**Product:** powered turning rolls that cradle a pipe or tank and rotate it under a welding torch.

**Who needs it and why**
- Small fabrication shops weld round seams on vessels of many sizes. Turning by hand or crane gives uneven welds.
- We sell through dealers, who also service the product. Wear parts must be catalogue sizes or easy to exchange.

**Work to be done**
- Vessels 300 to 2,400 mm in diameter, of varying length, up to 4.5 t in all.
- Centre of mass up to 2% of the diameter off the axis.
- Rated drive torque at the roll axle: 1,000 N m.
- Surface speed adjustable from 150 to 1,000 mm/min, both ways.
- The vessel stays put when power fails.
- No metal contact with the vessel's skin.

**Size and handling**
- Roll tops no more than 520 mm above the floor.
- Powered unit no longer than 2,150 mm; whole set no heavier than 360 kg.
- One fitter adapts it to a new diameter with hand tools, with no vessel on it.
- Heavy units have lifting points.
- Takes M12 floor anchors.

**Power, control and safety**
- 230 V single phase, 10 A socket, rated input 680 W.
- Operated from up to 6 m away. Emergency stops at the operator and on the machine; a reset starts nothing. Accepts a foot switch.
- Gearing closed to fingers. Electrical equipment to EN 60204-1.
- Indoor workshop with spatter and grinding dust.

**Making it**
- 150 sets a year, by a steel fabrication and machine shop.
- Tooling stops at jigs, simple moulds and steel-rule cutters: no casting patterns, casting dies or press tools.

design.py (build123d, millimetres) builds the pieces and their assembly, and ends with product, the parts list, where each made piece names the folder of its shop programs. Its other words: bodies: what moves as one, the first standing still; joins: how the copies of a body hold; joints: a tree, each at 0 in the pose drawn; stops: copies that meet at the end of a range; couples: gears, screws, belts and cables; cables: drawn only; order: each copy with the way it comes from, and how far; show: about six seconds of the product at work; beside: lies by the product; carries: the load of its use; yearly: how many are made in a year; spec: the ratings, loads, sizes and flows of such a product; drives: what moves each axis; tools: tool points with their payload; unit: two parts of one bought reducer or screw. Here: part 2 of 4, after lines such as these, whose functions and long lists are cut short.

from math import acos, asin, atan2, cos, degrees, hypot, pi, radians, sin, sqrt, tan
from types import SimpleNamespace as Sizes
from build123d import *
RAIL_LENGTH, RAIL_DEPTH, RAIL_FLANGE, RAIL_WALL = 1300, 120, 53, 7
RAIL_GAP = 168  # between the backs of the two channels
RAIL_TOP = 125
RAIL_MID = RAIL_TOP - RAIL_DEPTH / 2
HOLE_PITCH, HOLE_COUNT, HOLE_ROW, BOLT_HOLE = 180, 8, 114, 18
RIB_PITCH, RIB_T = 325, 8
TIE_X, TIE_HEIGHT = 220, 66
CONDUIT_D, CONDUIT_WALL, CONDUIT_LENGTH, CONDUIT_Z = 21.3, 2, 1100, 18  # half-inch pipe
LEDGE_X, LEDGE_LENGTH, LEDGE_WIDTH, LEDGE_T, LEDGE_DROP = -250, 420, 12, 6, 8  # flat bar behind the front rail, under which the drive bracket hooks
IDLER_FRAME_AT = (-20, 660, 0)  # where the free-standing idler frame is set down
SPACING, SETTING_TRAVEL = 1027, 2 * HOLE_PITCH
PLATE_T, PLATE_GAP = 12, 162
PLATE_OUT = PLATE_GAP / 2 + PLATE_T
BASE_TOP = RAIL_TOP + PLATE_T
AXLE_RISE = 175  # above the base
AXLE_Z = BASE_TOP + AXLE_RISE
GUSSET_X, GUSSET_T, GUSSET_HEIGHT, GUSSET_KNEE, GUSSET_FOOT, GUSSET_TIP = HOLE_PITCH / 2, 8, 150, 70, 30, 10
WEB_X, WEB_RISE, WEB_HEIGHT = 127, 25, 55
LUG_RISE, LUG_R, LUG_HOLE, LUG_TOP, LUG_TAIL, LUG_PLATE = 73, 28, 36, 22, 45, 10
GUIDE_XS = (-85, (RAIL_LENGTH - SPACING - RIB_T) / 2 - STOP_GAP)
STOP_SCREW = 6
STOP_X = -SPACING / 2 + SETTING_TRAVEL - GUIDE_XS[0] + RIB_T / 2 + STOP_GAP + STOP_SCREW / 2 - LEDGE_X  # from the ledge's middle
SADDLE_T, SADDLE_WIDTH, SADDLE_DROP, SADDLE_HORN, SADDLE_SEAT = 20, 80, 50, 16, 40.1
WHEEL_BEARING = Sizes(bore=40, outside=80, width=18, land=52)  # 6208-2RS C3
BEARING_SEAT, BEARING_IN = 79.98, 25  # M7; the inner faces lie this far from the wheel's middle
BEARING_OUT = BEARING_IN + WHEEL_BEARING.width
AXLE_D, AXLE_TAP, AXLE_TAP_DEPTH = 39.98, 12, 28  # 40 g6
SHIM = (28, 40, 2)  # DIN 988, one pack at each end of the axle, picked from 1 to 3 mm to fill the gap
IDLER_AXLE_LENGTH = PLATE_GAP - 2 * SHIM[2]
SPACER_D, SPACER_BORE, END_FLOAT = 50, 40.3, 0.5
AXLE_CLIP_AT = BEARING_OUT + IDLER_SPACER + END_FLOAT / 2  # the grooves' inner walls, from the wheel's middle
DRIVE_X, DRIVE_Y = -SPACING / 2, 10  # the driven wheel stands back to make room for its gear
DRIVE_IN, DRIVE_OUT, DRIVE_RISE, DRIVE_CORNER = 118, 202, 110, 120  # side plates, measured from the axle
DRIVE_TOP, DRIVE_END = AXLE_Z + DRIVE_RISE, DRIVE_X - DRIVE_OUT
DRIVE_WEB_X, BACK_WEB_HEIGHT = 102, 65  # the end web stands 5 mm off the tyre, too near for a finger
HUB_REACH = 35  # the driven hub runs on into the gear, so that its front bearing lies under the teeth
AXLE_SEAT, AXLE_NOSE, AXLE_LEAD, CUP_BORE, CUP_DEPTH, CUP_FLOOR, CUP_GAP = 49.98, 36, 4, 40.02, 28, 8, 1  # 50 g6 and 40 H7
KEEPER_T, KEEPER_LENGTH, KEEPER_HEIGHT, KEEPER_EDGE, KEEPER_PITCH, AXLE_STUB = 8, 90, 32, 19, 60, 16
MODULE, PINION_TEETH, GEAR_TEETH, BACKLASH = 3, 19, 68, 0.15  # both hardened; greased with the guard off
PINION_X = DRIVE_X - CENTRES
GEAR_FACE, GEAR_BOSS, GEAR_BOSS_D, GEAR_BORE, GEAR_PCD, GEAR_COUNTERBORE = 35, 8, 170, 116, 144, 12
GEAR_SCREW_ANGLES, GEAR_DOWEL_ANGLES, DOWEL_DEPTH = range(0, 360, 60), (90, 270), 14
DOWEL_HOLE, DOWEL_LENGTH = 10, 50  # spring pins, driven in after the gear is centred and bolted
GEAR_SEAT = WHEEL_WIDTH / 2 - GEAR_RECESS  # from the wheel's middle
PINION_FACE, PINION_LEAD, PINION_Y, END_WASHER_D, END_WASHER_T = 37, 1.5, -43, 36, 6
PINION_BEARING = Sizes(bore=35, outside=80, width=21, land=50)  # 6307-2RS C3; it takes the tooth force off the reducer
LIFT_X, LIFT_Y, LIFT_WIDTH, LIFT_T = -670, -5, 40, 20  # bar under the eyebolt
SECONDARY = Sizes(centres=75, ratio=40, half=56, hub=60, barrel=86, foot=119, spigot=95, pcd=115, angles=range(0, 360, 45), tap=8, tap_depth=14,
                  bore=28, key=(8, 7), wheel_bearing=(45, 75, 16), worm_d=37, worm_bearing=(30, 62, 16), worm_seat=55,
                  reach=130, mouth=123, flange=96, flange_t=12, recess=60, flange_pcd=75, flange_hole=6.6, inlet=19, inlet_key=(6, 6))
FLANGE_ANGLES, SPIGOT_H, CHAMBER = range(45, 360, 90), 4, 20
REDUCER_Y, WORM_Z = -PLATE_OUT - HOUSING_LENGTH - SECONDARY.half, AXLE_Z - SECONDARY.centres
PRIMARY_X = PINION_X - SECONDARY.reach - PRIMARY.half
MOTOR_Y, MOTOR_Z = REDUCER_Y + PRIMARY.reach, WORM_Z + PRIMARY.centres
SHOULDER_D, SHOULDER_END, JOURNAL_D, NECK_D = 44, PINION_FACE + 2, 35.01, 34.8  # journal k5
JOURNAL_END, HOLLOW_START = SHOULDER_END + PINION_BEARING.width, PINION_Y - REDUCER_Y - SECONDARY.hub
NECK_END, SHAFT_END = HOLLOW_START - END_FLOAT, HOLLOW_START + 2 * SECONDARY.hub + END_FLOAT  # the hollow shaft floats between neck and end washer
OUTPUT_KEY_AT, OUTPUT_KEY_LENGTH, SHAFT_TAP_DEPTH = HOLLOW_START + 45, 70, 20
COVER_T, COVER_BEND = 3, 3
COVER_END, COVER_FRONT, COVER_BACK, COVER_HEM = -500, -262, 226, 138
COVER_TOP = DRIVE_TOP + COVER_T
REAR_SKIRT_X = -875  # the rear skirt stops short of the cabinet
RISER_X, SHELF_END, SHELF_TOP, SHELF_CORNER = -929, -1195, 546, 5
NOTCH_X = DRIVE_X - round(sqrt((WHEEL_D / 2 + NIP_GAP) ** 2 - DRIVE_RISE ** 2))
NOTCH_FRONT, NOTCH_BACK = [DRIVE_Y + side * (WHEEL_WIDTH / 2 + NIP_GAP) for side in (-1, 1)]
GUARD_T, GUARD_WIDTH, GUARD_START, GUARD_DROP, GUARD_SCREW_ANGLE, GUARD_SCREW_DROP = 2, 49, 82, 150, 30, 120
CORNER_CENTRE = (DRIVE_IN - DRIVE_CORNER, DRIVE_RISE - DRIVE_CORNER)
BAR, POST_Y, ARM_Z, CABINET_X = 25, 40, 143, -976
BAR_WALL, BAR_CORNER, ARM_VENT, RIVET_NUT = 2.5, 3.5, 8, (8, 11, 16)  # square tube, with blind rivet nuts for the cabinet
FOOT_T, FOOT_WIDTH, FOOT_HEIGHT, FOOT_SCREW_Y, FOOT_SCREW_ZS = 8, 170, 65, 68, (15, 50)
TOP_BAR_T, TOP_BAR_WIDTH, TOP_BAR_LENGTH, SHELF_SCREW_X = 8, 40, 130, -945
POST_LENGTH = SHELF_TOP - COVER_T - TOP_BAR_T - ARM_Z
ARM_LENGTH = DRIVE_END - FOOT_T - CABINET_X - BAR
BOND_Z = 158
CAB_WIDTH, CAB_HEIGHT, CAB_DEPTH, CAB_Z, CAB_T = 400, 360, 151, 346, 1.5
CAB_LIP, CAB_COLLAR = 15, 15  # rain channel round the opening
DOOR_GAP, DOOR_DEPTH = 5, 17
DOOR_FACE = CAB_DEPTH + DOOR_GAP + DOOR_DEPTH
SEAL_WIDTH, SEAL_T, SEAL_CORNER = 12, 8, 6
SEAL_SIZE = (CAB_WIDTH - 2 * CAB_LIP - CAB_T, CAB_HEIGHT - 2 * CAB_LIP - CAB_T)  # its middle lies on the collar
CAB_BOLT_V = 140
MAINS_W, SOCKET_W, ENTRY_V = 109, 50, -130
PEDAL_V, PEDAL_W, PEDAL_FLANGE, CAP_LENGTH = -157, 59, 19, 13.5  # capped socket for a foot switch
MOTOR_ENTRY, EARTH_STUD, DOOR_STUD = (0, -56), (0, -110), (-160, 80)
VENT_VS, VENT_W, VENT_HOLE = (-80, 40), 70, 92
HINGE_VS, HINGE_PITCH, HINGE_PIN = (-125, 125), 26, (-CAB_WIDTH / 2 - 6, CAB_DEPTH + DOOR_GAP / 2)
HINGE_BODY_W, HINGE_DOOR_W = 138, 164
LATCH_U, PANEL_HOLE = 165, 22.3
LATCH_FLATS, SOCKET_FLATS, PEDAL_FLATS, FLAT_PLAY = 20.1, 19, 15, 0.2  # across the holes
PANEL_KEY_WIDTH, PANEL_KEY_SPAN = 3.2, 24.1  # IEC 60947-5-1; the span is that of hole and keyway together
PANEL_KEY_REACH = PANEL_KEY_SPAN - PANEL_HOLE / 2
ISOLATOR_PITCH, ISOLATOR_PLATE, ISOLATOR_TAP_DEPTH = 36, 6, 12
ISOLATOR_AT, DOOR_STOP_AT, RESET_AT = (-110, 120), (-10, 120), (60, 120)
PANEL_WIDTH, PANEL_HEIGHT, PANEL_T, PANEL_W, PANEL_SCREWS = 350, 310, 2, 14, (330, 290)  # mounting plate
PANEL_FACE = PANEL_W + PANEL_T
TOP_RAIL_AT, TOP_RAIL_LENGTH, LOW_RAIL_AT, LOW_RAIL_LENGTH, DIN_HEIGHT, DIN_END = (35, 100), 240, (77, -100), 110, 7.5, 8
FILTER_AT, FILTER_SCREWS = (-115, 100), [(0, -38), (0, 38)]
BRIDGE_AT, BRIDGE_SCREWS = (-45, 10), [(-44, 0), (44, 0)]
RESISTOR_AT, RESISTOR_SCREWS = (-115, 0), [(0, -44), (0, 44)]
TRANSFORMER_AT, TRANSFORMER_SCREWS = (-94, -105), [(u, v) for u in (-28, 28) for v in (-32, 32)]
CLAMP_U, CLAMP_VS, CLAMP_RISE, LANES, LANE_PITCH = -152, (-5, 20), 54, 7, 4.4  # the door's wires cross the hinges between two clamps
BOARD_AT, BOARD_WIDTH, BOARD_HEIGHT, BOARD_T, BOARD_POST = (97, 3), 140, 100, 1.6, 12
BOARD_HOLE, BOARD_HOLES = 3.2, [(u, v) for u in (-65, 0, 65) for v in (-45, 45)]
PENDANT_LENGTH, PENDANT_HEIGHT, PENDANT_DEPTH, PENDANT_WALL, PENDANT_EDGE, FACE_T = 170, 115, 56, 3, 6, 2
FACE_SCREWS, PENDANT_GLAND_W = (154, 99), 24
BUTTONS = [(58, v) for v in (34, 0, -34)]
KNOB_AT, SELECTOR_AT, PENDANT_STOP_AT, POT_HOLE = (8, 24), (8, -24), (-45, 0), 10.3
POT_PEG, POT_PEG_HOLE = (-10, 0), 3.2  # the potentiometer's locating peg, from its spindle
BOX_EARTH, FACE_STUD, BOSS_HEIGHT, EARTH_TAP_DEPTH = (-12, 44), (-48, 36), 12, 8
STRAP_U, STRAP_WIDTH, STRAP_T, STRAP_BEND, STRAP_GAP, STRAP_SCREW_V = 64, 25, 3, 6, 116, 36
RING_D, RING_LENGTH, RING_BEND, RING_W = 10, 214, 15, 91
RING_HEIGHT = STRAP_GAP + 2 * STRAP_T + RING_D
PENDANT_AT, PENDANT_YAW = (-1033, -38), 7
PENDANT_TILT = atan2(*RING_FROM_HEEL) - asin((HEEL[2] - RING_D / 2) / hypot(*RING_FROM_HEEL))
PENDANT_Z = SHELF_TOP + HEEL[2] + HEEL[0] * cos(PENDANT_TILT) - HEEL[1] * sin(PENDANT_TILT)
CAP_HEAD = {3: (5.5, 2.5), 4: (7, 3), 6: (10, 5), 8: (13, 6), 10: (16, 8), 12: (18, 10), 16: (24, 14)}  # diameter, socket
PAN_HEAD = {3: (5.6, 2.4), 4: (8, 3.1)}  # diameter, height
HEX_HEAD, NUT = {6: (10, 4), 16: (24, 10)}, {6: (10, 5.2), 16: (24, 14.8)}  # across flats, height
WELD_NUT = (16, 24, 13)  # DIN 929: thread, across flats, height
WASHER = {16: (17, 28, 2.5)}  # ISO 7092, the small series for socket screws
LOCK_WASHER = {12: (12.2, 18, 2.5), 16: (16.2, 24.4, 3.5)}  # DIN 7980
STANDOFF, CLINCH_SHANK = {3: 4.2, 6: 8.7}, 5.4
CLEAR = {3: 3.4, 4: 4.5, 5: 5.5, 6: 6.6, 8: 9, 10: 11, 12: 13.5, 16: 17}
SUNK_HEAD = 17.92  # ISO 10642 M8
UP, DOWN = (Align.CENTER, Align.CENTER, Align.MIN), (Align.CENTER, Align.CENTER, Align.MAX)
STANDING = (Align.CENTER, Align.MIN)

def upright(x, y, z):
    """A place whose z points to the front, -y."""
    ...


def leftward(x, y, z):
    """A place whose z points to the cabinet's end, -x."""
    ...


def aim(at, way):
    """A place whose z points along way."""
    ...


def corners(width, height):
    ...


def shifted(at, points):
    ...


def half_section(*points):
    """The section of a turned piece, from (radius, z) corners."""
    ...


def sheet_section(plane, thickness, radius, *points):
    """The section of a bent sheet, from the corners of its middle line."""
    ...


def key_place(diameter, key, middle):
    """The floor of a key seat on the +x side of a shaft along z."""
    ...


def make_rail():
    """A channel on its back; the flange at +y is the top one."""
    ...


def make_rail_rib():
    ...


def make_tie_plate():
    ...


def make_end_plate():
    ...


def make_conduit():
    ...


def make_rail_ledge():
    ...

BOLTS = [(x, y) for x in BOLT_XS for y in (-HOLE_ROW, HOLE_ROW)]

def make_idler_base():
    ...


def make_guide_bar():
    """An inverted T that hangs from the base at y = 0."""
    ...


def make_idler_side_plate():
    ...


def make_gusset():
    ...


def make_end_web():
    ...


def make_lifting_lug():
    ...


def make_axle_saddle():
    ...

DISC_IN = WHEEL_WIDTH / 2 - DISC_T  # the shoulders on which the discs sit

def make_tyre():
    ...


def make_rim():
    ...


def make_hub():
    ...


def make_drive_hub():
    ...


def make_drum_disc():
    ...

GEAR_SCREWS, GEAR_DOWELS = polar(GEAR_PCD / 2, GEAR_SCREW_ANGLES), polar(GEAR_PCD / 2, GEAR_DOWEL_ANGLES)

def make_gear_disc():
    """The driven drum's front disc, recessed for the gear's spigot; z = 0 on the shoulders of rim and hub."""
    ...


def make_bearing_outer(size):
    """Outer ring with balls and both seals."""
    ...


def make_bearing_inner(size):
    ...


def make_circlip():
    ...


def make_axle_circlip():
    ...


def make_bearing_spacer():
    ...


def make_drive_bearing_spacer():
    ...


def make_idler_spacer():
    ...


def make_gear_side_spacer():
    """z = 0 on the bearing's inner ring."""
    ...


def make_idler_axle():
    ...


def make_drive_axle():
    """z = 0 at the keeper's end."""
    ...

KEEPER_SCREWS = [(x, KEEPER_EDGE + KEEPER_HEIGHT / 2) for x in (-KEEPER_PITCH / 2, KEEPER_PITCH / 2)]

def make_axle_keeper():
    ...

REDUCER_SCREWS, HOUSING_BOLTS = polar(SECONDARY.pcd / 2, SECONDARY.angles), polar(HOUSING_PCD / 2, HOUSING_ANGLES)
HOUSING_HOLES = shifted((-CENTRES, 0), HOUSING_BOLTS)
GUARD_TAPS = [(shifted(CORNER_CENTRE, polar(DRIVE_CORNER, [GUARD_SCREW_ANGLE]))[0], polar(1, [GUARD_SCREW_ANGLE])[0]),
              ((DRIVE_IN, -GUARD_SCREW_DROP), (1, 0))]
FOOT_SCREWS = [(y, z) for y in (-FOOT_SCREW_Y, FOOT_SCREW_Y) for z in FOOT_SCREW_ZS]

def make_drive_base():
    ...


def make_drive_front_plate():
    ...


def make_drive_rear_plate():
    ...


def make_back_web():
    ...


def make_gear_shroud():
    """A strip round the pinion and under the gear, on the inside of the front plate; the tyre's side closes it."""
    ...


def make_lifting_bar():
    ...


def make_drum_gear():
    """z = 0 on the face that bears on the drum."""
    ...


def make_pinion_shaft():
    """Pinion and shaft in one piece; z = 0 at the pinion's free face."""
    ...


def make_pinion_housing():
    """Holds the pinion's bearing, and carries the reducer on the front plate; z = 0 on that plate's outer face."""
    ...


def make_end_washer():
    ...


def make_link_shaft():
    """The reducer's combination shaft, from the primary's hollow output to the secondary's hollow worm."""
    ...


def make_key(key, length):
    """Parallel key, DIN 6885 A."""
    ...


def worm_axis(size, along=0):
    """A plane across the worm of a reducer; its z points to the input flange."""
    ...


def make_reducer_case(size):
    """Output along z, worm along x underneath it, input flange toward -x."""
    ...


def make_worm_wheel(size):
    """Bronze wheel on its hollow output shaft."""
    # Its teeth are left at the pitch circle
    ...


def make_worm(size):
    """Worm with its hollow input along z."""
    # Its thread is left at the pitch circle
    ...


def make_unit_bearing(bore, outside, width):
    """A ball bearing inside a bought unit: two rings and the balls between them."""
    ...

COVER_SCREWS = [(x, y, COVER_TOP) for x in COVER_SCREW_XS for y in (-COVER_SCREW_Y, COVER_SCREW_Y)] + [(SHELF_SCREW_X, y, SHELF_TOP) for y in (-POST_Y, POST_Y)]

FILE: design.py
def make_cover():
    """One sheet: two skirts, the top, the riser and the shelf."""
    mid, turn = COVER_T / 2, COVER_T + COVER_BEND
    top, fold = COVER_TOP - mid, RISER_X + turn
    with BuildPart() as cover:
        extrude(sheet_section(Plane.XZ.offset(-COVER_FRONT), COVER_T, COVER_BEND,
                              (fold + 10, top), (RISER_X + mid, top), (RISER_X + mid, SHELF_TOP - mid), (SHELF_END, SHELF_TOP - mid)),
                amount=COVER_BACK - COVER_FRONT, dir=(0, 1, 0))
        fillet(cover.edges().filter_by(Axis.Z).group_by(Axis.X)[0], SHELF_CORNER)
        with Locations((fold, COVER_FRONT, COVER_TOP), (fold, COVER_BACK, COVER_TOP)):  # corner reliefs
            Box(30, 2 * (turn + COVER_T), 2 * turn, mode=Mode.SUBTRACT)
        extrude(sheet_section(Plane.YZ.offset(fold), COVER_T, COVER_BEND,
                              (COVER_FRONT + mid, COVER_HEM), (COVER_FRONT + mid, top), (COVER_BACK - mid, top), (COVER_BACK - mid, COVER_HEM)),
                amount=COVER_END - fold, dir=(1, 0, 0))
        with Locations((REAR_SKIRT_X, COVER_BACK - turn - COVER_T, COVER_TOP)):
            Box(REAR_SKIRT_X - fold, turn + COVER_T, COVER_TOP - COVER_HEM, align=(Align.MAX, Align.MIN, Align.MAX), mode=Mode.SUBTRACT)
        with Locations((NOTCH_X, NOTCH_FRONT, DRIVE_TOP)):
            Box(COVER_END - NOTCH_X, NOTCH_BACK - NOTCH_FRONT, COVER_T, align=Align.MIN, mode=Mode.SUBTRACT)
        with Locations(*COVER_SCREWS):
            Hole(CLEAR[6] / 2, COVER_T)
        with Locations((LIFT_X, LIFT_Y, COVER_TOP)):
            Hole(BOLT_HOLE / 2, COVER_T)
    return cover.part


def make_gear_guard():
    """A rolled strip on the edge of the front plate, in that plate's coordinates."""
    radius = DRIVE_CORNER + GUARD_T / 2
    with BuildPart() as guard:
        with BuildSketch():
            with BuildLine():
                CenterArc(CORNER_CENTRE, radius, 0, GUARD_START)
                Line((CORNER_CENTRE[0] + radius, CORNER_CENTRE[1]), (CORNER_CENTRE[0] + radius, -GUARD_DROP))
            trace(line_width=GUARD_T)
        extrude(amount=GUARD_WIDTH, dir=(0, 0, 1))
        with Locations(*[aim((*at, GUARD_WIDTH - PLATE_T / 2), way) for at, way in GUARD_TAPS]):
            Hole(CLEAR[5] / 2, 2 * GUARD_T)
    return guard.part


def make_support_foot():
    with BuildPart() as foot:
        with BuildSketch():
            RectangleRounded(FOOT_WIDTH, FOOT_HEIGHT, 3, align=STANDING)
            with Locations(*FOOT_SCREWS):
                Circle(CLEAR[10] / 2, mode=Mode.SUBTRACT)
            with Locations(*[(y, ARM_Z + BAR / 2 - BASE_TOP) for y in (-POST_Y, POST_Y)]):  # vents the arms while they are welded
                Circle(ARM_VENT / 2, mode=Mode.SUBTRACT)
        extrude(amount=FOOT_T)
    return foot.part


def square_tube():
    with BuildSketch() as section:
        RectangleRounded(BAR, BAR, BAR_CORNER)
        RectangleRounded(BAR - 2 * BAR_WALL, BAR - 2 * BAR_WALL, BAR_CORNER - BAR_WALL, mode=Mode.SUBTRACT)
    return section.sketch


def make_support_arm():
    with BuildPart() as arm:
        extrude(square_tube(), amount=ARM_LENGTH)
    return arm.part


POST_HOLES = [(-BAR / 2, 0, CAB_Z + v - ARM_Z) for v in (-CAB_BOLT_V, CAB_BOLT_V)]
BOND_TAP = (-4, -BAR / 2, BOND_Z - ARM_Z)
SHELF_TAPS = [(SHELF_SCREW_X - CABINET_X, y) for y in (-POST_Y, POST_Y)]


def make_support_post():
    with BuildPart() as post:
        extrude(square_tube(), amount=POST_LENGTH)
        with Locations(*[aim(at, (-1, 0, 0)) for at in POST_HOLES]):
            Hole(RIVET_NUT[1] / 2, 2 * BAR_WALL)
        with Locations(aim(BOND_TAP, (0, -1, 0))):
            Hole(5 / 2, 2 * BAR_WALL)
    return post.part


def make_shelf_bar():
    with BuildPart() as bar:
        with BuildSketch():
            RectangleRounded(TOP_BAR_WIDTH, TOP_BAR_LENGTH, 3, align=(Align.MIN, Align.CENTER))
            with Locations(*SHELF_TAPS):
                Circle(5 / 2, mode=Mode.SUBTRACT)
        extrude(amount=TOP_BAR_T)
    return bar.part


# ================================================================ cabinet
CAB_BOLTS, PANEL_POSTS = corners(2 * POST_Y, 2 * CAB_BOLT_V), corners(*PANEL_SCREWS)
HINGE_SCREW_VS = [v + side * HINGE_PITCH / 2 for v in HINGE_VS for side in (-1, 1)]
ISOLATOR_SCREWS = corners(ISOLATOR_PITCH, ISOLATOR_PITCH)
MAINS_HOLE, SOCKET_HOLE, PEDAL_HOLE = [aim((CAB_WIDTH / 2, v, w), (1, 0, 0)) for v, w in ((ENTRY_V, MAINS_W), (ENTRY_V, SOCKET_W), (PEDAL_V, PEDAL_W))]
SEAM = 0.3  # gap at a welded corner


def keyed_hole():
    """The cut-out for a 22 mm control, with its keyway upward."""
    with BuildSketch() as hole:
        Circle(PANEL_HOLE / 2)
        Rectangle(PANEL_KEY_WIDTH, PANEL_KEY_REACH, align=STANDING)
    return hole.sketch


def flatted_hole(diameter, across):
    with BuildSketch() as hole:
        Circle(diameter / 2)
        Rectangle(2 * diameter, across, mode=Mode.INTERSECT)
    return hole.sketch


def neck_flats(across):
    """What is taken off a threaded neck, for a hole with flats so far apart."""
    with BuildSketch() as flats:
        Rectangle(across, 2 * across)
        Rectangle(across, across - FLAT_PLAY, mode=Mode.SUBTRACT)
    return flats.sketch


def channel(edge):
    """Middle line of a wall at this distance from the cabinet's centre, from the lip's corner to the collar's edge."""
    mid, sign = CAB_T / 2, 1 if edge > 0 else -1
    wall, collar = edge - sign * mid, edge - sign * (CAB_LIP + mid)
    return [(wall, CAB_DEPTH - mid), (collar, CAB_DEPTH - mid), (collar, CAB_DEPTH + CAB_COLLAR)]


def make_cabinet_shell():
    """Back and both sides."""
    side, mid = CAB_WIDTH / 2, CAB_T / 2
    with BuildPart() as shell:
        extrude(sheet_section(Plane.XZ, CAB_T, CAB_T, *channel(-side)[::-1], (mid - side, mid), (side - mid, mid), *channel(side)), amount=CAB_HEIGHT / 2, both=True)
        with Locations(*[(0, end * CAB_HEIGHT / 2, CAB_DEPTH - CAB_T) for end in (-1, 1)]):  # the collar stops short of the door's rim
            Box(CAB_WIDTH - 2 * (CAB_LIP - CAB_T), 2 * CAB_LIP, 2 * CAB_COLLAR, align=UP, mode=Mode.SUBTRACT)
        for places, diameter in ((CAB_BOLTS, CLEAR[8]), (PANEL_POSTS, STANDOFF[6]), ([EARTH_STUD], 6), ([MOTOR_ENTRY], 16.3)):
            with Locations(*places):
                Hole(diameter / 2, 2 * CAB_T)
        with Locations(MAINS_HOLE):
            Hole(20.3 / 2, 2 * CAB_T)
        for place, diameter, across in ((SOCKET_HOLE, 20.3, SOCKET_FLATS), (PEDAL_HOLE, 16.3, PEDAL_FLATS)):
            with BuildSketch(Plane(place)):
                add(flatted_hole(diameter, across))
            extrude(amount=-CAB_T, mode=Mode.SUBTRACT)
        with Locations(*[aim((-side, v, HINGE_BODY_W), (1, 0, 0)) for v in HINGE_SCREW_VS]):
            Hole(CLINCH_SHANK / 2, 2 * CAB_T)
        with Locations(*[(-side, v, VENT_W) for v in VENT_VS]):
            Box(4 * CAB_T, VENT_HOLE, VENT_HOLE, mode=Mode.SUBTRACT)
    return shell.part


def make_cabinet_end():
    """Roof or floor, set in between the sides."""
    top = CAB_HEIGHT / 2
    with BuildPart() as end:
        extrude(sheet_section(Plane.YZ, CAB_T, CAB_T, (top - CAB_T / 2, CAB_T), *channel(top)), amount=CAB_WIDTH / 2 - CAB_T, both=True)
        with Locations(*[(side * CAB_WIDTH / 2, top, CAB_DEPTH - 2 * CAB_T) for side in (-1, 1)]):
            Box(2 * (CAB_LIP + CAB_T + SEAM), 4 * CAB_LIP, 2 * CAB_COLLAR, align=UP, mode=Mode.SUBTRACT)
        with BuildSketch(Plane.XZ.offset(-top)):  # clears the shell's bends
            with Locations(*[(side * (CAB_WIDTH / 2 - CAB_T), CAB_T) for side in (-1, 1)]):
                RegularPolygon(CAB_T, 4)
        extrude(amount=CAB_T, mode=Mode.SUBTRACT)
    return end.part


def make_cabinet_door():
    mid, turn, rim = CAB_T / 2, 2 * CAB_T, DOOR_FACE - DOOR_DEPTH
    with BuildPart() as door:
        for plane, half, run in ((Plane.XZ, CAB_WIDTH / 2, CAB_HEIGHT / 2), (Plane.YZ, CAB_HEIGHT / 2, CAB_WIDTH / 2)):
            extrude(sheet_section(plane, CAB_T, CAB_T, (mid - half, rim), (mid - half, DOOR_FACE - mid), (half - mid, DOOR_FACE - mid), (half - mid, rim)),
                    amount=run - turn, both=True)
        with BuildSketch(Plane.XY.offset(DOOR_FACE)):
            with Locations(DOOR_STOP_AT, RESET_AT):
                add(keyed_hole())
            with Locations((LATCH_U, 0)):
                add(flatted_hole(PANEL_HOLE, LATCH_FLATS))
            for places, diameter in (([ISOLATOR_AT], PANEL_HOLE), (shifted(ISOLATOR_AT, ISOLATOR_SCREWS), CLEAR[4]), ([DOOR_STUD], 6)):
                with Locations(*places):
                    Circle(diameter / 2)
        extrude(amount=-CAB_T, mode=Mode.SUBTRACT)
        with Locations(*[aim((-CAB_WIDTH / 2, v, HINGE_DOOR_W), (1, 0, 0)) for v in HINGE_SCREW_VS]):
            Hole(CLINCH_SHANK / 2, 2 * CAB_T)
    return door.part


def make_door_seal():
    width, height = SEAL_SIZE
    with BuildPart() as seal:
        with BuildSketch():
            RectangleRounded(width + SEAL_WIDTH, height + SEAL_WIDTH, SEAL_CORNER)
            Rectangle(width - SEAL_WIDTH, height - SEAL_WIDTH, mode=Mode.SUBTRACT)
        extrude(amount=SEAL_T)
    return seal.part


def rail_screws(length):
    return [(DIN_END - length / 2, 0), (length / 2 - DIN_END, 0)]


RAIL_NUTS = [*shifted(TOP_RAIL_AT, rail_screws(TOP_RAIL_LENGTH)), *shifted(LOW_RAIL_AT, rail_screws(LOW_RAIL_LENGTH))]
UNIT_NUTS = [*shifted(FILTER_AT, FILTER_SCREWS), *shifted(BRIDGE_AT, BRIDGE_SCREWS), *shifted(RESISTOR_AT, RESISTOR_SCREWS),
             *shifted(TRANSFORMER_AT, TRANSFORMER_SCREWS)]
BOARD_POSTS = shifted(BOARD_AT, BOARD_HOLES)
DIN_T, LUG_T = 1, 2


def make_mounting_plate():
    with BuildPart() as plate:
        with BuildSketch():
            RectangleRounded(PANEL_WIDTH, PANEL_HEIGHT, 4)
            with Locations((0, (MOTOR_ENTRY[1] + EARTH_STUD[1]) / 2)):  # window for the motor gland and the earth stud
                SlotCenterToCenter(MOTOR_ENTRY[1] - EARTH_STUD[1], 40, rotation=90, mode=Mode.SUBTRACT)
            for places, diameter in ((PANEL_POSTS, CLEAR[6]), (RAIL_NUTS + UNIT_NUTS, CLINCH_SHANK), (BOARD_POSTS, STANDOFF[3])):
                with Locations(*places):
                    Circle(diameter / 2, mode=Mode.SUBTRACT)
        extrude(amount=PANEL_T)
    return plate.part


def make_control_board():
    with BuildPart() as board:
        with BuildSketch():
            Rectangle(BOARD_WIDTH, BOARD_HEIGHT)
            with Locations(*BOARD_HOLES):
                Circle(BOARD_HOLE / 2, mode=Mode.SUBTRACT)
        extrude(amount=BOARD_T)
    return board.part


def make_hinge_leaf(on_door):
    """Half of a screw-on hinge; the pin lies along y through the origin, the leaf on the cabinet's side at x = 6."""
    reach = (HINGE_DOOR_W if on_door else HINGE_BODY_W) - HINGE_PIN[1]
    with BuildPart() as leaf:
        with Locations((4.5, 0, (reach + (8 if on_door else -8)) / 2)):
            Box(3, 40, abs(reach) + (4 if on_door else 6))
        if on_door:
            Cylinder(5.5, 14, rotation=(90, 0, 0))
            Cylinder(2.55, 14, rotation=(90, 0, 0), mode=Mode.SUBTRACT)
            with Locations((0, -13.5, 0), (0, 13.5, 0)):
                Cylinder(5.8, 13, rotation=(90, 0, 0), mode=Mode.SUBTRACT)
        else:
            with Locations((0, -13.55, 0), (0, 13.55, 0)):
                Cylinder(5.5, 12.9, rotation=(90, 0, 0))
            Cylinder(5.8, 14.2, rotation=(90, 0, 0), mode=Mode.SUBTRACT)
            Cylinder(2.5, 40, rotation=(90, 0, 0))
        with Locations(*[aim((6, side * HINGE_PITCH / 2, reach), (1, 0, 0)) for side in (-1, 1)]):
            Hole(CLEAR[4] / 2, 3)
    return leaf.part


LATCH_GRIP = DOOR_FACE - CAB_DEPTH + CAB_T  # from the door's face to the back of the lip


def make_latch_housing():
    with BuildPart() as housing:
        revolve(half_section((5.05, 3), (12, 3), (14, 1), (14, 0), (11, 0), (11, -18), (5.05, -18)))
        extrude(neck_flats(LATCH_FLATS), amount=-18, mode=Mode.SUBTRACT)
    return housing.part


def make_latch_knob():
    with BuildPart() as knob:
        revolve(half_section((0, 5), (9, 5), (9, 3.05), (5, 3.05), (5, -18.05), (8, -18.05), (8, -LATCH_GRIP), (0, -LATCH_GRIP)))
        with Locations((0, 0, 5)):  # wing, with its lock cylinder
            Box(7, 26, 11, align=UP)
            Cylinder(6.5, 11, align=UP)
            Box(1.8, 7, 11, align=UP, mode=Mode.SUBTRACT)
        with Locations((0, 0, -LATCH_GRIP)):  # square for the cam
            Box(8, 8, 3.8, align=DOWN)
        with Locations((0, 0, -LATCH_GRIP - 3.8)):
            Hole(4 / 2, 12)
    return knob.part


def make_latch_cam():
    with BuildPart() as cam:
        with BuildSketch(Plane.XY.offset(-4)):
            with Locations((10, 0)):
                SlotOverall(40, 20)
        extrude(amount=0.5)
        extrude(cam.faces().sort_by(Axis.Z)[-1], amount=3.5, taper=50)  # the ramp draws the door onto its seal
        Cylinder(8, 5, align=DOWN)
        Box(8.1, 8.1, 4, align=DOWN, mode=Mode.SUBTRACT)
        Hole(CLEAR[4] / 2)
    return cam.part


def make_vent_filter():
    """Louvred grille with a filter mat; it snaps into a 92 mm square."""
    with BuildPart() as vent:
        Box(105, 105, 5, align=UP)
        Box(VENT_HOLE - 0.4, VENT_HOLE - 0.4, 12, align=DOWN)
        with Locations((0, 0, -CAB_T - 0.05)):  # barbs
            Box(VENT_HOLE + 1, 20, 3, align=DOWN)
        with GridLocations(0, 11, 1, 7):
            Box(78, 6, 30, mode=Mode.SUBTRACT)
    return vent.part


def make_din_rail(length):
    """Top-hat rail 35 x 7.5, EN 60715."""
    with BuildPart() as rail:
        with BuildSketch(Plane.YZ):
            Rectangle(27, DIN_HEIGHT, align=STANDING)
            with Locations((0, DIN_HEIGHT - DIN_T)):
                Rectangle(35, DIN_T, align=STANDING)
            with Locations((0, DIN_T)):
                Rectangle(25, DIN_HEIGHT, align=STANDING, mode=Mode.SUBTRACT)
        extrude(amount=length / 2, both=True)
        with Locations(*rail_screws(length)):
            Hole(CLEAR[4] / 2)
    return rail.part


# Switchgear on the rail: width, height, depth to its terminals, depth of its nose, and the terminals across it
BREAKER = Sizes(width=36, height=82, shoulder=44, nose=68, poles=(-9, 9))
FUSE = Sizes(width=18, height=78, shoulder=40, nose=58, poles=(0,))
CONTACTOR = Sizes(width=45, height=76, shoulder=52, nose=66, poles=(-15, -5, 5, 15))  # two main poles, holding contact, coil
REVERSER = Sizes(width=90, height=76, shoulder=52, nose=66,  # on each of the two: two main poles, rest contact, coil
                 poles=[side * CONTACTOR.width / 2 + u for side in (-1, 1) for u in CONTACTOR.poles])
OVERLOAD = Sizes(width=45, height=76, shoulder=52, nose=72, poles=CONTACTOR.poles)  # three heaters, rest contact
SENSOR = Sizes(width=22.5, height=76, shoulder=40, nose=54, poles=(-6, 6))  # the armature's lead, signal plug
TERMINAL = Sizes(width=8, height=58, shoulder=34, nose=38, poles=(0,))
TERMINAL_INSET, POCKET = 8, 3


def make_rail_device(size):
    """z = 0 on the rail's lips, behind which its foot snaps."""
    with BuildPart() as device:
        Box(size.width, size.height, size.shoulder, align=UP)
        Box(size.width, size.height - 4 * TERMINAL_INSET, size.nose, align=UP)
        Box(size.width, 44, 4, align=DOWN)
        Box(size.width, 35.1, DIN_T + 0.05, align=DOWN, mode=Mode.SUBTRACT)
        Box(size.width, 33.8, 4, align=DOWN, mode=Mode.SUBTRACT)
        if size is BREAKER:
            with Locations((0, 5, size.nose)):
                Box(size.width - 6, 8, 7, align=UP)
        with Locations(*[(u, end * (size.height / 2 - TERMINAL_INSET), size.shoulder) for u in size.poles for end in (-1, 1)]):
            Hole(2.6, POCKET)
    return device.part


def lugs(screws, width):
    """The flat foot of a unit that is screwed to the mounting plate."""
    us, vs = zip(*screws)
    with BuildSketch() as foot:
        RectangleRounded(max(max(us) - min(us) + 12, width), max(max(vs) - min(vs) + 12, width), 3)
        with Locations(*screws):
            Circle(CLEAR[4] / 2, mode=Mode.SUBTRACT)
    return foot.sketch


FILTER_TAGS = [(u, v, 32) for u, v in corners(24, 48)]
BRIDGE_TAGS = [(u, v, 62) for v, us in ((12, (-16, 0, 16)), (-12, (-16, 0))) for u in us]  # gates and mains; plus and minus
RESISTOR_TAGS = [(0, v, 30) for v in (30, -30)]
TRANSFORMER_TAGS = [(u, 21, 72) for u in (-21, -9, 9, 21)]
ISOLATOR_TAGS = [(u, v, -46) for u, v in corners(20, 32)]


def make_terminals(width, height, depth, tags, v=0):
    """The insulating part of a unit, which carries its terminals."""
    with BuildPart() as block:
        with Locations((0, v, tags[0][2])):
            Box(width, height, depth, align=DOWN)
        with Locations(*tags):
            Hole(2.6, POCKET)
    return block.part


def make_mains_filter():
    with BuildPart() as unit:
        extrude(lugs(FILTER_SCREWS, 46), amount=LUG_T)
        Box(46, 64, 24, align=UP)
    return unit.part


def make_heat_sink():
    with BuildPart() as unit:
        extrude(lugs(BRIDGE_SCREWS, 70), amount=LUG_T)
        with GridLocations(10, 0, 8, 1):  # upright fins
            Box(2, 70, 32, align=UP)
        with Locations((0, 0, 32)):
            Box(72, 70, 6, align=UP)
    return unit.part


def make_braking_resistor():
    with BuildPart() as unit:
        extrude(lugs(RESISTOR_SCREWS, 30), amount=LUG_T)
        Box(30, 74, 22, align=UP)
        with Locations(*[(u, 0, 22) for u in (-10, 10)]):
            Box(3, 74, 10, mode=Mode.SUBTRACT)
    return unit.part


def make_transformer():
    with BuildPart() as unit:
        extrude(lugs(TRANSFORMER_SCREWS, 76), amount=LUG_T)
        Box(76, 30, 64, align=UP)  # core
        with Locations((0, 0, 14)):
            Box(44, 54, 38, align=UP)  # windings
    return unit.part


def make_cable_clamp():
    """Self-adhesive stand-off clamp for a flat bundle."""
    with BuildPart() as clamp:
        Box(24, 24, 3, align=UP)
        Box(10, 8, CLAMP_RISE, align=UP)
        with Locations((0, 0, CLAMP_RISE)):
            Box(LANES * LANE_PITCH + 6, 10, 11)
            Box(LANES * LANE_PITCH + 0.2, 10, LANE_PITCH, mode=Mode.SUBTRACT)
    return clamp.part


# ================================================================ panel fittings; z = 0 on the panel's outer face
BUTTON_BACK = 30


def neck_key():
    """The key of a 22 mm control; it ends within the panel, so that the nut still clamps."""
    with BuildPart() as key:
        Box(PANEL_KEY_WIDTH - FLAT_PLAY, PANEL_KEY_REACH - FLAT_PLAY, CAB_T - FLAT_PLAY, align=(Align.CENTER, Align.MIN, Align.MAX))
    return key.part


def make_push_button():
    with BuildPart() as button:
        revolve(half_section((0, 13), (10, 13), (10, 14.5), (13, 14.5), (14, 13.5), (14, 5), (12.5, 5), (12.5, 2), (14.5, 2), (14.5, 0),
                             (11, 0), (11, -14), (10, -14), (10, -BUTTON_BACK), (0, -BUTTON_BACK)))
        add(neck_key())
    return button.part


def make_emergency_stop():
    with BuildPart() as button:
        revolve(half_section((0, 24), (12, 23.5), (18, 21), (18, 16), (9, 13), (9, 8), (14.5, 8), (14.5, 0),
                             (11, 0), (11, -14), (10, -14), (10, -BUTTON_BACK), (0, -BUTTON_BACK)))
        add(neck_key())
    return button.part


def make_selector():
    with BuildPart() as switch:
        revolve(half_section((0, 10), (13, 10), (14.5, 8), (14.5, 0), (11, 0), (11, -14), (10, -14), (10, -BUTTON_BACK), (0, -BUTTON_BACK)))
        Box(6, 24, 21, align=UP)
        add(neck_key())
    return switch.part


def make_potentiometer():
    with BuildPart() as pot:
        revolve(half_section((0, 18), (3, 18), (3, 6), (5, 6), (5, -FACE_T), (12, -FACE_T), (12, -18), (0, -18)))
        with Locations((*POT_PEG, -FACE_T)):
            Cylinder(POT_PEG_HOLE / 2 - FLAT_PLAY, FACE_T - FLAT_PLAY, align=UP)
    return pot.part


def make_speed_knob():
    with BuildPart() as knob:
        revolve(half_section((0, 21), (9, 21), (10, 9), (13, 8), (13, 6.5), (2.99, 6.5), (2.99, 18), (0, 18)))
    return knob.part


def make_isolator_handle():
    with BuildPart() as handle:
        with BuildSketch():
            RectangleRounded(48, 48, 4)
        extrude(amount=ISOLATOR_PLATE)
        Cylinder(20, 14, align=UP)
        Box(10, 42, 28, align=UP)
        Cylinder(11, 14, align=DOWN)
        with Locations(*ISOLATOR_SCREWS):
            Hole(CLEAR[4] / 2)
    return handle.part


def make_isolator_switch():
    with BuildPart() as switch:
        with Locations((0, 0, -CAB_T)):
            Box(46, 50, 46 - CAB_T, align=DOWN)
        Hole(11.1, 16)
        with Locations(*[(u, v, -CAB_T) for u, v in ISOLATOR_SCREWS]):
            Hole(4 / 2, ISOLATOR_TAP_DEPTH)
        with Locations(*ISOLATOR_TAGS):
            Hole(2.6, POCKET)
    return switch.part


def make_ring_nut(thread, across, height):
    with BuildPart() as nut:
        with BuildSketch():
            RegularPolygon(across / 2, 6, major_radius=False)
            Circle(thread / 2, mode=Mode.SUBTRACT)
        extrude(amount=height)
    return nut.part


CORD_D, MOTOR_CABLE_D, GLAND_THREAD = 13, 8, 10


def make_gland(thread, cable, height):
    across = thread + 7
    with BuildPart() as gland:
        with BuildSketch():
            RegularPolygon(across / 2, 6, major_radius=False)
        extrude(amount=4)
        with BuildSketch(Plane.XY.offset(6)):
            RegularPolygon(across / 2, 6, major_radius=False)
        extrude(amount=height - 12)
        revolve(half_section((0, -GLAND_THREAD), (thread / 2, -GLAND_THREAD), (thread / 2, height - 6), (across / 2 - 1, height - 6),
                             (across / 2 - 2, height - 2), (cable / 2 + 1.5, height), (0, height)))
        Hole(cable / 2)
    return gland.part


PLUG_LENGTH, SOCKET_BACK = 46, 14


def make_pendant_socket():
    with BuildPart() as socket:
        revolve(half_section((0, 2), (7.5, 2), (7.5, 12), (10, 12), (10, 2), (12.5, 2), (12.5, 0), (10, 0), (10, -SOCKET_BACK), (0, -SOCKET_BACK)))
        with Locations((7.5, 0, 2)):  # key
            Box(2, 2, 10, align=UP)
        extrude(neck_flats(SOCKET_FLATS), amount=-SOCKET_BACK, mode=Mode.SUBTRACT)
    return socket.part


def make_pendant_plug():
    with BuildPart() as plug:
        revolve(half_section((0, 12), (10, 12), (10, 3), (13, 3), (13, 17), (10, 19), (10, 34), (8, PLUG_LENGTH), (0, PLUG_LENGTH)))
    return plug.part


def make_pedal_socket():
    with BuildPart() as socket:
        revolve(half_section((0, 2), (6, 2), (6, 9), (8, 9), (8, 2), (PEDAL_FLANGE / 2, 2), (PEDAL_FLANGE / 2, 0), (8, 0), (8, -SOCKET_BACK), (0, -SOCKET_BACK)))
        with Locations((6, 0, 2)):  # key
            Box(2, 2, 7, align=UP)
        extrude(neck_flats(PEDAL_FLATS), amount=-SOCKET_BACK, mode=Mode.SUBTRACT)
    return socket.part


def make_socket_cap():
    with BuildPart() as cap:
        revolve(half_section((0, 9), (8, 9), (8, 3), (10, 3), (10, 12), (8.5, CAP_LENGTH), (0, CAP_LENGTH)))
    return cap.part


def make_mains_plug():
    """AS/NZS 3112; the cord enters at the origin along x."""
    with BuildPart() as plug:
        with BuildSketch(Plane.YZ):
            Circle(9)
        with BuildSketch(Plane.YZ.offset(30)):
            Circle(18)
        loft()
        with BuildSketch(Plane.YZ.offset(30)):
            Circle(18)
        extrude(amount=22)
        with BuildSketch(Plane.YZ.offset(52)):
            with PolarLocations(9, 3, start_angle=-90):
                Rectangle(6.4, 1.6)
        extrude(amount=18)
    return plug.part


# ================================================================ pendant
STRAP_SCREWS = corners(2 * STRAP_U, 2 * STRAP_SCREW_V)

def make_pendant_box():
    """Die-cast enclosure, bought with its holes."""
    with BuildPart() as box:
        Box(PENDANT_LENGTH, PENDANT_HEIGHT, PENDANT_DEPTH, align=UP)
        fillet(box.edges().filter_by_position(Axis.Z, 0, PENDANT_DEPTH - 1), PENDANT_EDGE)
        with BuildSketch(Plane.XY.offset(PENDANT_WALL)):
            RectangleRounded(PENDANT_LENGTH - 2 * PENDANT_WALL, PENDANT_HEIGHT - 2 * PENDANT_WALL, 3)
            with GridLocations(*FACE_SCREWS, 2, 2):
                Circle(6, mode=Mode.SUBTRACT)
        extrude(amount=PENDANT_DEPTH, mode=Mode.SUBTRACT)
        with Locations(*STRAP_SCREWS):
            Cylinder(6.5, BOSS_HEIGHT, align=UP)
            Hole(6 / 2, BOSS_HEIGHT)
        with Locations((*BOX_EARTH, BOSS_HEIGHT)):
            Cylinder(6.5, BOSS_HEIGHT, align=DOWN)
            Hole(4 / 2, EARTH_TAP_DEPTH)
        with Locations(*[(u, v, PENDANT_DEPTH) for u, v in corners(*FACE_SCREWS)]):
            Hole(4 / 2, 12)
        with Locations(aim((PENDANT_LENGTH / 2, 0, PENDANT_GLAND_W), (1, 0, 0))):
            Hole(20.3 / 2, 2 * PENDANT_WALL)
    return box.part


def make_pendant_face():
    with BuildPart() as face:
        with BuildSketch():
            RectangleRounded(PENDANT_LENGTH, PENDANT_HEIGHT, PENDANT_EDGE)
            with Locations(*BUTTONS, SELECTOR_AT, PENDANT_STOP_AT):
                add(keyed_hole(), mode=Mode.SUBTRACT)
            for places, diameter in (([KNOB_AT], POT_HOLE), (shifted(KNOB_AT, [POT_PEG]), POT_PEG_HOLE), ([FACE_STUD], 6), (corners(*FACE_SCREWS), CLEAR[4])):
                with Locations(*places):
                    Circle(diameter / 2, mode=Mode.SUBTRACT)
        extrude(amount=FACE_T)
    return face.part


def make_pendant_strap():
    leg, back, tip = (STRAP_GAP + STRAP_T) / 2, -STRAP_T / 2, RING_W + RING_D / 2
    with BuildPart() as strap:
        extrude(sheet_section(Plane.YZ, STRAP_T, STRAP_BEND, (-leg, tip), (-leg, back), (leg, back), (leg, tip)), amount=STRAP_WIDTH / 2, both=True)
        with Locations((0, -STRAP_SCREW_V), (0, STRAP_SCREW_V)):
            Hole(CLEAR[6] / 2)
    return strap.part


RING_SEAM = 1


def make_guard_ring():
    u, v = RING_LENGTH / 2, RING_HEIGHT / 2
    with BuildPart() as ring:
        with BuildLine() as path:
            FilletPolyline((RING_SEAM / 2, -v), (u, -v), (u, v), (-u, v), (-u, -v), (-RING_SEAM / 2, -v), radius=RING_BEND)
        with BuildSketch(Plane((RING_SEAM / 2, -v, 0), z_dir=(1, 0, 0))):
            Circle(RING_D / 2)
        sweep(path=path.wire())
    return ring.part


# ================================================================ fasteners
def socket(across, top):
    with BuildSketch(Plane.XY.offset(top)) as hexagon:
        RegularPolygon(across / 2, 6, major_radius=False)
    return hexagon.sketch


def make_cap_screw(d, length):
    head, key = CAP_HEAD[d]
    with BuildPart() as screw:
        revolve(half_section((0, -length), (d / 2 - 0.5, -length), (d / 2, 0.5 - length), (d / 2, 0), (head / 2, 0), (head / 2, 0.9 * d), (head / 2 - 0.1 * d, d), (0, d)))
        extrude(socket(key, d), amount=-0.55 * d, mode=Mode.SUBTRACT)
    return screw.part


def make_sunk_screw(length):
    """ISO 10642 M8."""
    with BuildPart() as screw:
        revolve(half_section((0, -length), (3.4, -length), (4, 0.6 - length), (4, 4 - SUNK_HEAD / 2), (SUNK_HEAD / 2, 0), (0, 0)))
        extrude(socket(5, 0), amount=-3.5, mode=Mode.SUBTRACT)
    return screw.part


def make_button_screw(length):
    """ISO 7380 M5."""
    with BuildPart() as screw:
        revolve(half_section((0, -length), (2, -length), (2.5, 0.5 - length), (2.5, 0), (4.75, 0), (4.75, 0.4), (4.2, 1.2), (3.2, 2.1), (1.9, 2.75), (0, 2.75)))
        extrude(socket(3, 2.75), amount=-2, mode=Mode.SUBTRACT)
    return screw.part


def make_pan_screw(d, length):
    head, height = PAN_HEAD[d]
    with BuildPart() as screw:
        revolve(half_section((0, -length), (d / 2 - 0.4, -length), (d / 2, 0.4 - length), (d / 2, 0), (head / 2, 0), (head / 2, 0.45 * height), (0.3 * head, height), (0, height)))
        with BuildSketch(Plane.XY.offset(height)):
            Rectangle(d, d / 5)
            Rectangle(d / 5, d)
        extrude(amount=-height / 2, mode=Mode.SUBTRACT)
    return screw.part


def make_hex_bolt(d, length):
    """ISO 4017."""
    across, height = HEX_HEAD[d]
    with BuildPart() as bolt:
        extrude(socket(across, 0), amount=height)
        revolve(half_section((0, -length), (d / 2 - 0.6, -length), (d / 2, 0.6 - length), (d / 2, 0), (0, 0)))
    return bolt.part


def make_nut(d):
    across, height = NUT[d]
    with BuildPart() as nut:
        extrude(socket(across, 0), amount=height)
        revolve(half_section((d / 2, 0), (across / 2, 0), (0.6 * across, 0.12 * height), (0.6 * across, 0.88 * height), (across / 2, height), (d / 2, height)),
                mode=Mode.INTERSECT)
    return nut.part


def make_washer(bore, outside, thickness):
    with BuildPart() as washer:
        Cylinder(outside / 2, thickness, align=UP)
        Hole(bore / 2)
    return washer.part


def make_spring_pin():
    """ISO 8752, as it sits in its holes."""
    with BuildPart() as pin:
        Cylinder(DOWEL_HOLE / 2 + 0.02, DOWEL_LENGTH, align=UP)
        chamfer(pin.edges().filter_by(GeomType.CIRCLE), 1)
        Hole(0.3 * DOWEL_HOLE)
        Box(DOWEL_HOLE, 1, DOWEL_LENGTH, align=(Align.MIN, Align.CENTER, Align.MIN), mode=Mode.SUBTRACT)
    return pin.part


def make_clinch_nut():
    with BuildPart() as nut:
        revolve(half_section((2, -0.9), (CLINCH_SHANK / 2, -0.9), (CLINCH_SHANK / 2, 0), (3.95, 0), (3.95, 2), (2, 2)))
    return nut.part


def make_stud():
    """Clinch stud M6 x 16."""
    with BuildPart() as stud:
        revolve(half_section((0, 0), (3, 0), (3, 15.4), (2.4, 16), (0, 16)))
    return stud.part


# ================================================================ places
FRAMES = [Location(), Pos(*IDLER_FRAME_AT)]
SIDES = [Location(), Rot(0, 0, 180)]
LEDGE = Pos(LEDGE_X, (LEDGE_WIDTH - RAIL_GAP) / 2, RAIL_TOP - LEDGE_DROP - LEDGE_T / 2)
DRIVE_SEAT = Pos(DRIVE_X, 0, RAIL_TOP) * SIDES[1]  # x points outward, as on the idler brackets
IDLERS = [frame * side * Pos(SPACING / 2, 0, RAIL_TOP) for frame, side in ((FRAMES[0], SIDES[0]), (FRAMES[1], SIDES[0]), (FRAMES[1], SIDES[1]))]
IDLER_SIDES = [idler * side for idler in IDLERS for side in SIDES]
BOLT_PLACES = [bracket * Pos(x, y, PLATE_T) for bracket in (*IDLERS, DRIVE_SEAT) for x, y in BOLTS]
# The drive bracket's outer bolts lie under cover and gearing. They go in from the open side of the channels, into nuts welded on the base
TOP_BOLTS, BASE_NUTS = BOLT_PLACES[:-2], BOLT_PLACES[-2:]
UNDER_BOLTS = [place * Pos(0, 0, -PLATE_T - RAIL_WALL) * Rot(180, 0, 0) for place in BASE_NUTS]
UNDER_HEAD = Pos(0, 0, WASHER[16][2] + LOCK_WASHER[16][2])
BOLT_LENGTH, UNDER_BOLT_LENGTH, AXLE_UP = 45, 40, PLATE_T + AXLE_RISE
DRIVE_WHEEL = upright(DRIVE_X, DRIVE_Y, AXLE_Z)
WHEELS = [*[upright(idler.position.X, idler.position.Y, AXLE_Z) for idler in IDLERS], DRIVE_WHEEL]
ENDS = [Rot(0, 180, 0), Location()]  # a wheel's rear and front
WHEEL_ENDS = [wheel * end for wheel in WHEELS for end in ENDS]
HUB_ENDS = [*WHEEL_ENDS[:-1], WHEEL_ENDS[-1] * Pos(0, 0, HUB_REACH)]
AXLE_SCREWS = [*[end * Pos(0, 0, PLATE_OUT) for end in WHEEL_ENDS[:-2]], HUB_ENDS[-1] * Pos(0, 0, BEARING_OUT + CUP_DEPTH + CUP_FLOOR)]
GEAR = DRIVE_WHEEL * Pos(0, 0, GEAR_SEAT)
PINION = upright(PINION_X, PINION_Y, AXLE_Z) * Rot(0, 0, 180 / PINION_TEETH)
SECONDARY_AT = upright(PINION_X, REDUCER_Y, AXLE_Z)
PRIMARY_AT = Plane((PRIMARY_X, REDUCER_Y, WORM_Z), x_dir=(0, -1, 0), z_dir=(1, 0, 0)).location
LINK = SECONDARY_AT * worm_axis(SECONDARY, SECONDARY.mouth + END_FLOAT).location
MOTOR = upright(PRIMARY_X, MOTOR_Y, MOTOR_Z)
FRONT_PLATE, REAR_PLATE = upright(DRIVE_X, -PLATE_GAP / 2, AXLE_Z), upright(DRIVE_X, PLATE_OUT, AXLE_Z)
HOUSING = upright(PINION_X, -PLATE_OUT, AXLE_Z)
CABINET = leftward(CABINET_X, 0, CAB_Z)
PANEL, DOOR = CABINET * Pos(0, 0, PANEL_FACE), CABINET * Pos(0, 0, DOOR_FACE)
HINGES = [CABINET * Pos(HINGE_PIN[0], v, HINGE_PIN[1]) for v in HINGE_VS]
HINGE_SCREWS = [CABINET * aim((-CAB_WIDTH / 2, v, w), (-1, 0, 0)) for w in (HINGE_BODY_W, HINGE_DOOR_W) for v in HINGE_SCREW_VS]
LATCH = DOOR * Pos(LATCH_U, 0)
MAINS_GLAND, SOCKET, PEDAL_SOCKET = [CABINET * place for place in (MAINS_HOLE, SOCKET_HOLE, PEDAL_HOLE)]
BACK_GLAND = CABINET * aim((*MOTOR_ENTRY, 0), (0, 0, -1))
PENDANT = Pos(*PENDANT_AT, PENDANT_Z) * Rot(0, 0, PENDANT_YAW) * Rot(0, degrees(PENDANT_TILT), 0) * leftward(0, 0, 0)
FACE = PENDANT * Pos(0, 0, PENDANT_DEPTH + FACE_T)
PENDANT_GLAND = PENDANT * aim((PENDANT_LENGTH / 2, 0, PENDANT_GLAND_W), (1, 0, 0))
STUDS = [CABINET * Pos(*EARTH_STUD), DOOR * aim((*DOOR_STUD, 0), (0, 0, -1)), FACE * aim((*FACE_STUD, 0), (0, 0, -1))]
STUD_SEATS = [stud * Pos(0, 0, sheet) for stud, sheet in zip(STUDS, (CAB_T, CAB_T, FACE_T))]
MAINS_PLUG = Location((-980, 560, 18), (0, 0, 90))


def behind(place, thickness):
    """The back of a panel, for a nut."""
    return place * Pos(0, 0, -thickness) * Rot(180, 0, 0)


def on_rail(at, u):
    return PANEL * Pos(u, at[1], DIN_HEIGHT)


def worm_bearings(place, size):
    return [place * worm_axis(size, along).location for along in (size.worm_seat, -size.worm_seat - size.worm_bearing[2])]


def wheel_bearings(place, size):
    return [place * Pos(0, 0, z) for z in (CHAMBER, -CHAMBER - size.wheel_bearing[2])]


def copies(piece, places):
    return [place * piece for place in places]


if __name__ == "__main__":
    assembly = Compound(children=[
        *copies(make_rail(), [frame * side * upright(0, -RAIL_GAP / 2, RAIL_MID) for frame in FRAMES for side in SIDES[::-1]]),  # Rail
        *copies(make_rail_rib(), [frame * side * leftward(k * RIB_PITCH + RIB_T / 2, -RAIL_GAP / 2 - RAIL_WALL, RAIL_MID) for frame in FRAMES for side in SIDES[::-1] for k in (-1, 0, 1)]),  # Rail rib
        *copies(make_tie_plate(), [frame * side * leftward(TIE_X + RIB_T / 2, 0, RAIL_MID) for frame in FRAMES for side in SIDES]),  # Tie plate
        *copies(make_end_plate(), [frame * side * Pos(RAIL_LENGTH / 2, 0) for frame in FRAMES for side in SIDES]),  # End plate
        Pos(0, (CONDUIT_D - RAIL_GAP) / 2, CONDUIT_Z) * make_conduit(),  # Conduit-1
        LEDGE * make_rail_ledge(),  # Rail ledge-1
        LEDGE * Pos(STOP_X, 0, LEDGE_T / 2) * make_cap_screw(STOP_SCREW, 16),  # Stop screw-1
        *copies(make_idler_base(), IDLERS),  # Idler base
        *copies(make_guide_bar(), [seat * leftward(x + RIB_T / 2, 0, 0) for seat in (*IDLERS, DRIVE_SEAT) for x in GUIDE_XS]),  # Guide bar
        *copies(make_idler_side_plate(), [side * upright(0, -PLATE_GAP / 2, PLATE_T) for side in IDLER_SIDES]),  # Idler side plate
        *copies(make_gusset(), [side * leftward(x + GUSSET_T / 2, -PLATE_OUT, PLATE_T) for side in IDLER_SIDES for x in (-GUSSET_X, GUSSET_X)]),  # Gusset
        *copies(make_end_web(), [*[side * leftward(WEB_X + RIB_T / 2, 0, PLATE_T + WEB_RISE) for side in IDLER_SIDES], leftward(DRIVE_X + DRIVE_WEB_X + RIB_T / 2, 0, BASE_TOP)]),  # End web
        *copies(make_lifting_lug(), [side * leftward(LUG_PLATE / 2, -PLATE_OUT, AXLE_UP + LUG_RISE) for side in IDLER_SIDES]),  # Lifting lug
        *copies(make_axle_saddle(), [side * upright(0, SADDLE_T - PLATE_GAP / 2, AXLE_UP + (SADDLE_SEAT - AXLE_D) / 2) for side in IDLER_SIDES]),  # Axle saddle
        *copies(make_washer(*WASHER[16]), TOP_BOLTS + UNDER_BOLTS),  # Bracket washer
        *copies(make_washer(*LOCK_WASHER[16]), [place * Pos(0, 0, WASHER[16][2]) for place in TOP_BOLTS + UNDER_BOLTS]),  # Bracket lock washer
        *copies(make_cap_screw(16, BOLT_LENGTH), [place * UNDER_HEAD for place in TOP_BOLTS]),  # Bracket bolt
        *copies(make_nut(16), [behind(place, PLATE_T + RAIL_WALL) for place in TOP_BOLTS]),  # Bracket nut
        *copies(make_hex_bolt(16, UNDER_BOLT_LENGTH), [place * UNDER_HEAD for place in UNDER_BOLTS]),  # Under bolt
        *copies(make_ring_nut(*WELD_NUT), BASE_NUTS),  # Base nut
        *copies(make_tyre(), WHEELS),  # Tyre
        *copies(make_rim(), WHEELS),  # Rim
        *copies(make_hub(), WHEELS[:-1]),  # Hub
        DRIVE_WHEEL * make_drive_hub(),  # Drive hub-1
        *copies(make_drum_disc(), [end * Pos(0, 0, DISC_IN) * Rot(0, 0, -90) for end in WHEEL_ENDS[:-1]]),  # Drum disc
        DRIVE_WHEEL * Pos(0, 0, DISC_IN) * make_gear_disc(),  # Gear disc-1
        *copies(make_bearing_outer(WHEEL_BEARING), [end * Pos(0, 0, (BEARING_IN + BEARING_OUT) / 2) for end in HUB_ENDS]),  # Wheel bearing outer
        *copies(make_bearing_inner(WHEEL_BEARING), [end * Pos(0, 0, (BEARING_IN + BEARING_OUT) / 2) for end in HUB_ENDS]),  # Wheel bearing inner
        *copies(make_circlip(), [end * Pos(0, 0, BEARING_OUT) for end in HUB_ENDS]),  # Circlip
        *copies(make_bearing_spacer(), [wheel * Pos(0, 0, -BEARING_IN) for wheel in WHEELS[:-1]]),  # Bearing spacer
        DRIVE_WHEEL * Pos(0, 0, -BEARING_IN) * make_drive_bearing_spacer(),  # Drive bearing spacer-1
        *copies(make_idler_spacer(), [end * Pos(0, 0, BEARING_OUT) for end in WHEEL_ENDS[:-2]]),  # Idler spacer
        *copies(make_idler_axle(), WHEELS[:-1]),  # Idler axle
        *copies(make_axle_circlip(), [end * Pos(0, 0, AXLE_CLIP_AT) for end in WHEEL_ENDS[:-2]]),  # Axle circlip
        *copies(make_washer(*SHIM), [end * Pos(0, 0, IDLER_AXLE_LENGTH / 2) for end in WHEEL_ENDS[:-2]]),  # Axle shim
        *copies(make_washer(*LOCK_WASHER[AXLE_TAP]), AXLE_SCREWS),  # Axle lock washer
        *copies(make_cap_screw(AXLE_TAP, 35), [place * Pos(0, 0, LOCK_WASHER[AXLE_TAP][2]) for place in AXLE_SCREWS]),  # Axle screw
        DRIVE_SEAT * make_drive_base(),  # Drive base-1
        FRONT_PLATE * make_drive_front_plate(),  # Drive front plate-1
        REAR_PLATE * make_drive_rear_plate(),  # Drive rear plate-1
        leftward(DRIVE_END + PLATE_T, 0, BASE_TOP) * make_back_web(),  # Back web-1
        FRONT_PLATE * make_gear_shroud(),  # Gear shroud-1
        Pos(LIFT_X, 0, DRIVE_TOP - LIFT_T / 2) * make_lifting_bar(),  # Lifting bar-1
        REAR_PLATE * Pos(0, 0, -AXLE_STUB) * make_drive_axle(),  # Drive axle-1
        REAR_PLATE * Pos(0, 0, -KEEPER_T) * make_axle_keeper(),  # Axle keeper-1
        *copies(make_cap_screw(10, 20), [REAR_PLATE * behind(Pos(x, y), KEEPER_T) for x, y in KEEPER_SCREWS]),  # Keeper screw
        HUB_ENDS[-1] * Pos(0, 0, BEARING_OUT) * make_gear_side_spacer(),  # Gear side spacer-1
        GEAR * make_drum_gear(),  # Drum gear-1
        *copies(make_cap_screw(10, 45), [GEAR * Pos(x, y, GEAR_BOSS + GEAR_FACE - GEAR_COUNTERBORE) for x, y in GEAR_SCREWS]),  # Gear screw
        *copies(make_spring_pin(), [GEAR * Pos(x, y, -DOWEL_DEPTH) for x, y in GEAR_DOWELS]),  # Gear dowel
        PINION * make_pinion_shaft(),  # Pinion shaft-1
        PINION * Pos(0, 0, (SHOULDER_END + JOURNAL_END) / 2) * make_bearing_outer(PINION_BEARING),  # Pinion bearing outer-1
        PINION * Pos(0, 0, (SHOULDER_END + JOURNAL_END) / 2) * make_bearing_inner(PINION_BEARING),  # Pinion bearing inner-1
        PINION * key_place(SECONDARY.bore, SECONDARY.key, OUTPUT_KEY_AT).location * make_key(SECONDARY.key, OUTPUT_KEY_LENGTH),  # Output key-1
        PINION * Pos(0, 0, SHAFT_END) * make_end_washer(),  # End washer-1
        PINION * Pos(0, 0, SHAFT_END + END_WASHER_T) * make_sunk_screw(20),  # End screw-1
        HOUSING * make_pinion_housing(),  # Pinion housing-1
        *copies(make_cap_screw(10, 25), [FRONT_PLATE * behind(Pos(x, y), 0) for x, y in HOUSING_HOLES]),  # Housing bolt
        SECONDARY_AT * make_reducer_case(SECONDARY),  # Secondary case-1
        SECONDARY_AT * Rot(0, 0, 180 / PINION_TEETH) * make_worm_wheel(SECONDARY),  # Secondary wheel-1
        SECONDARY_AT * worm_axis(SECONDARY).location * make_worm(SECONDARY),  # Secondary worm-1
        *copies(make_unit_bearing(*SECONDARY.wheel_bearing), wheel_bearings(SECONDARY_AT, SECONDARY)),  # Secondary wheel bearing
        *copies(make_unit_bearing(*SECONDARY.worm_bearing), worm_bearings(SECONDARY_AT, SECONDARY)),  # Secondary worm bearing
        *copies(make_sunk_screw(30), [HOUSING * behind(Pos(x, y), 0) for x, y in REDUCER_SCREWS]),  # Reducer screw
        LINK * make_link_shaft(),  # Link shaft-1
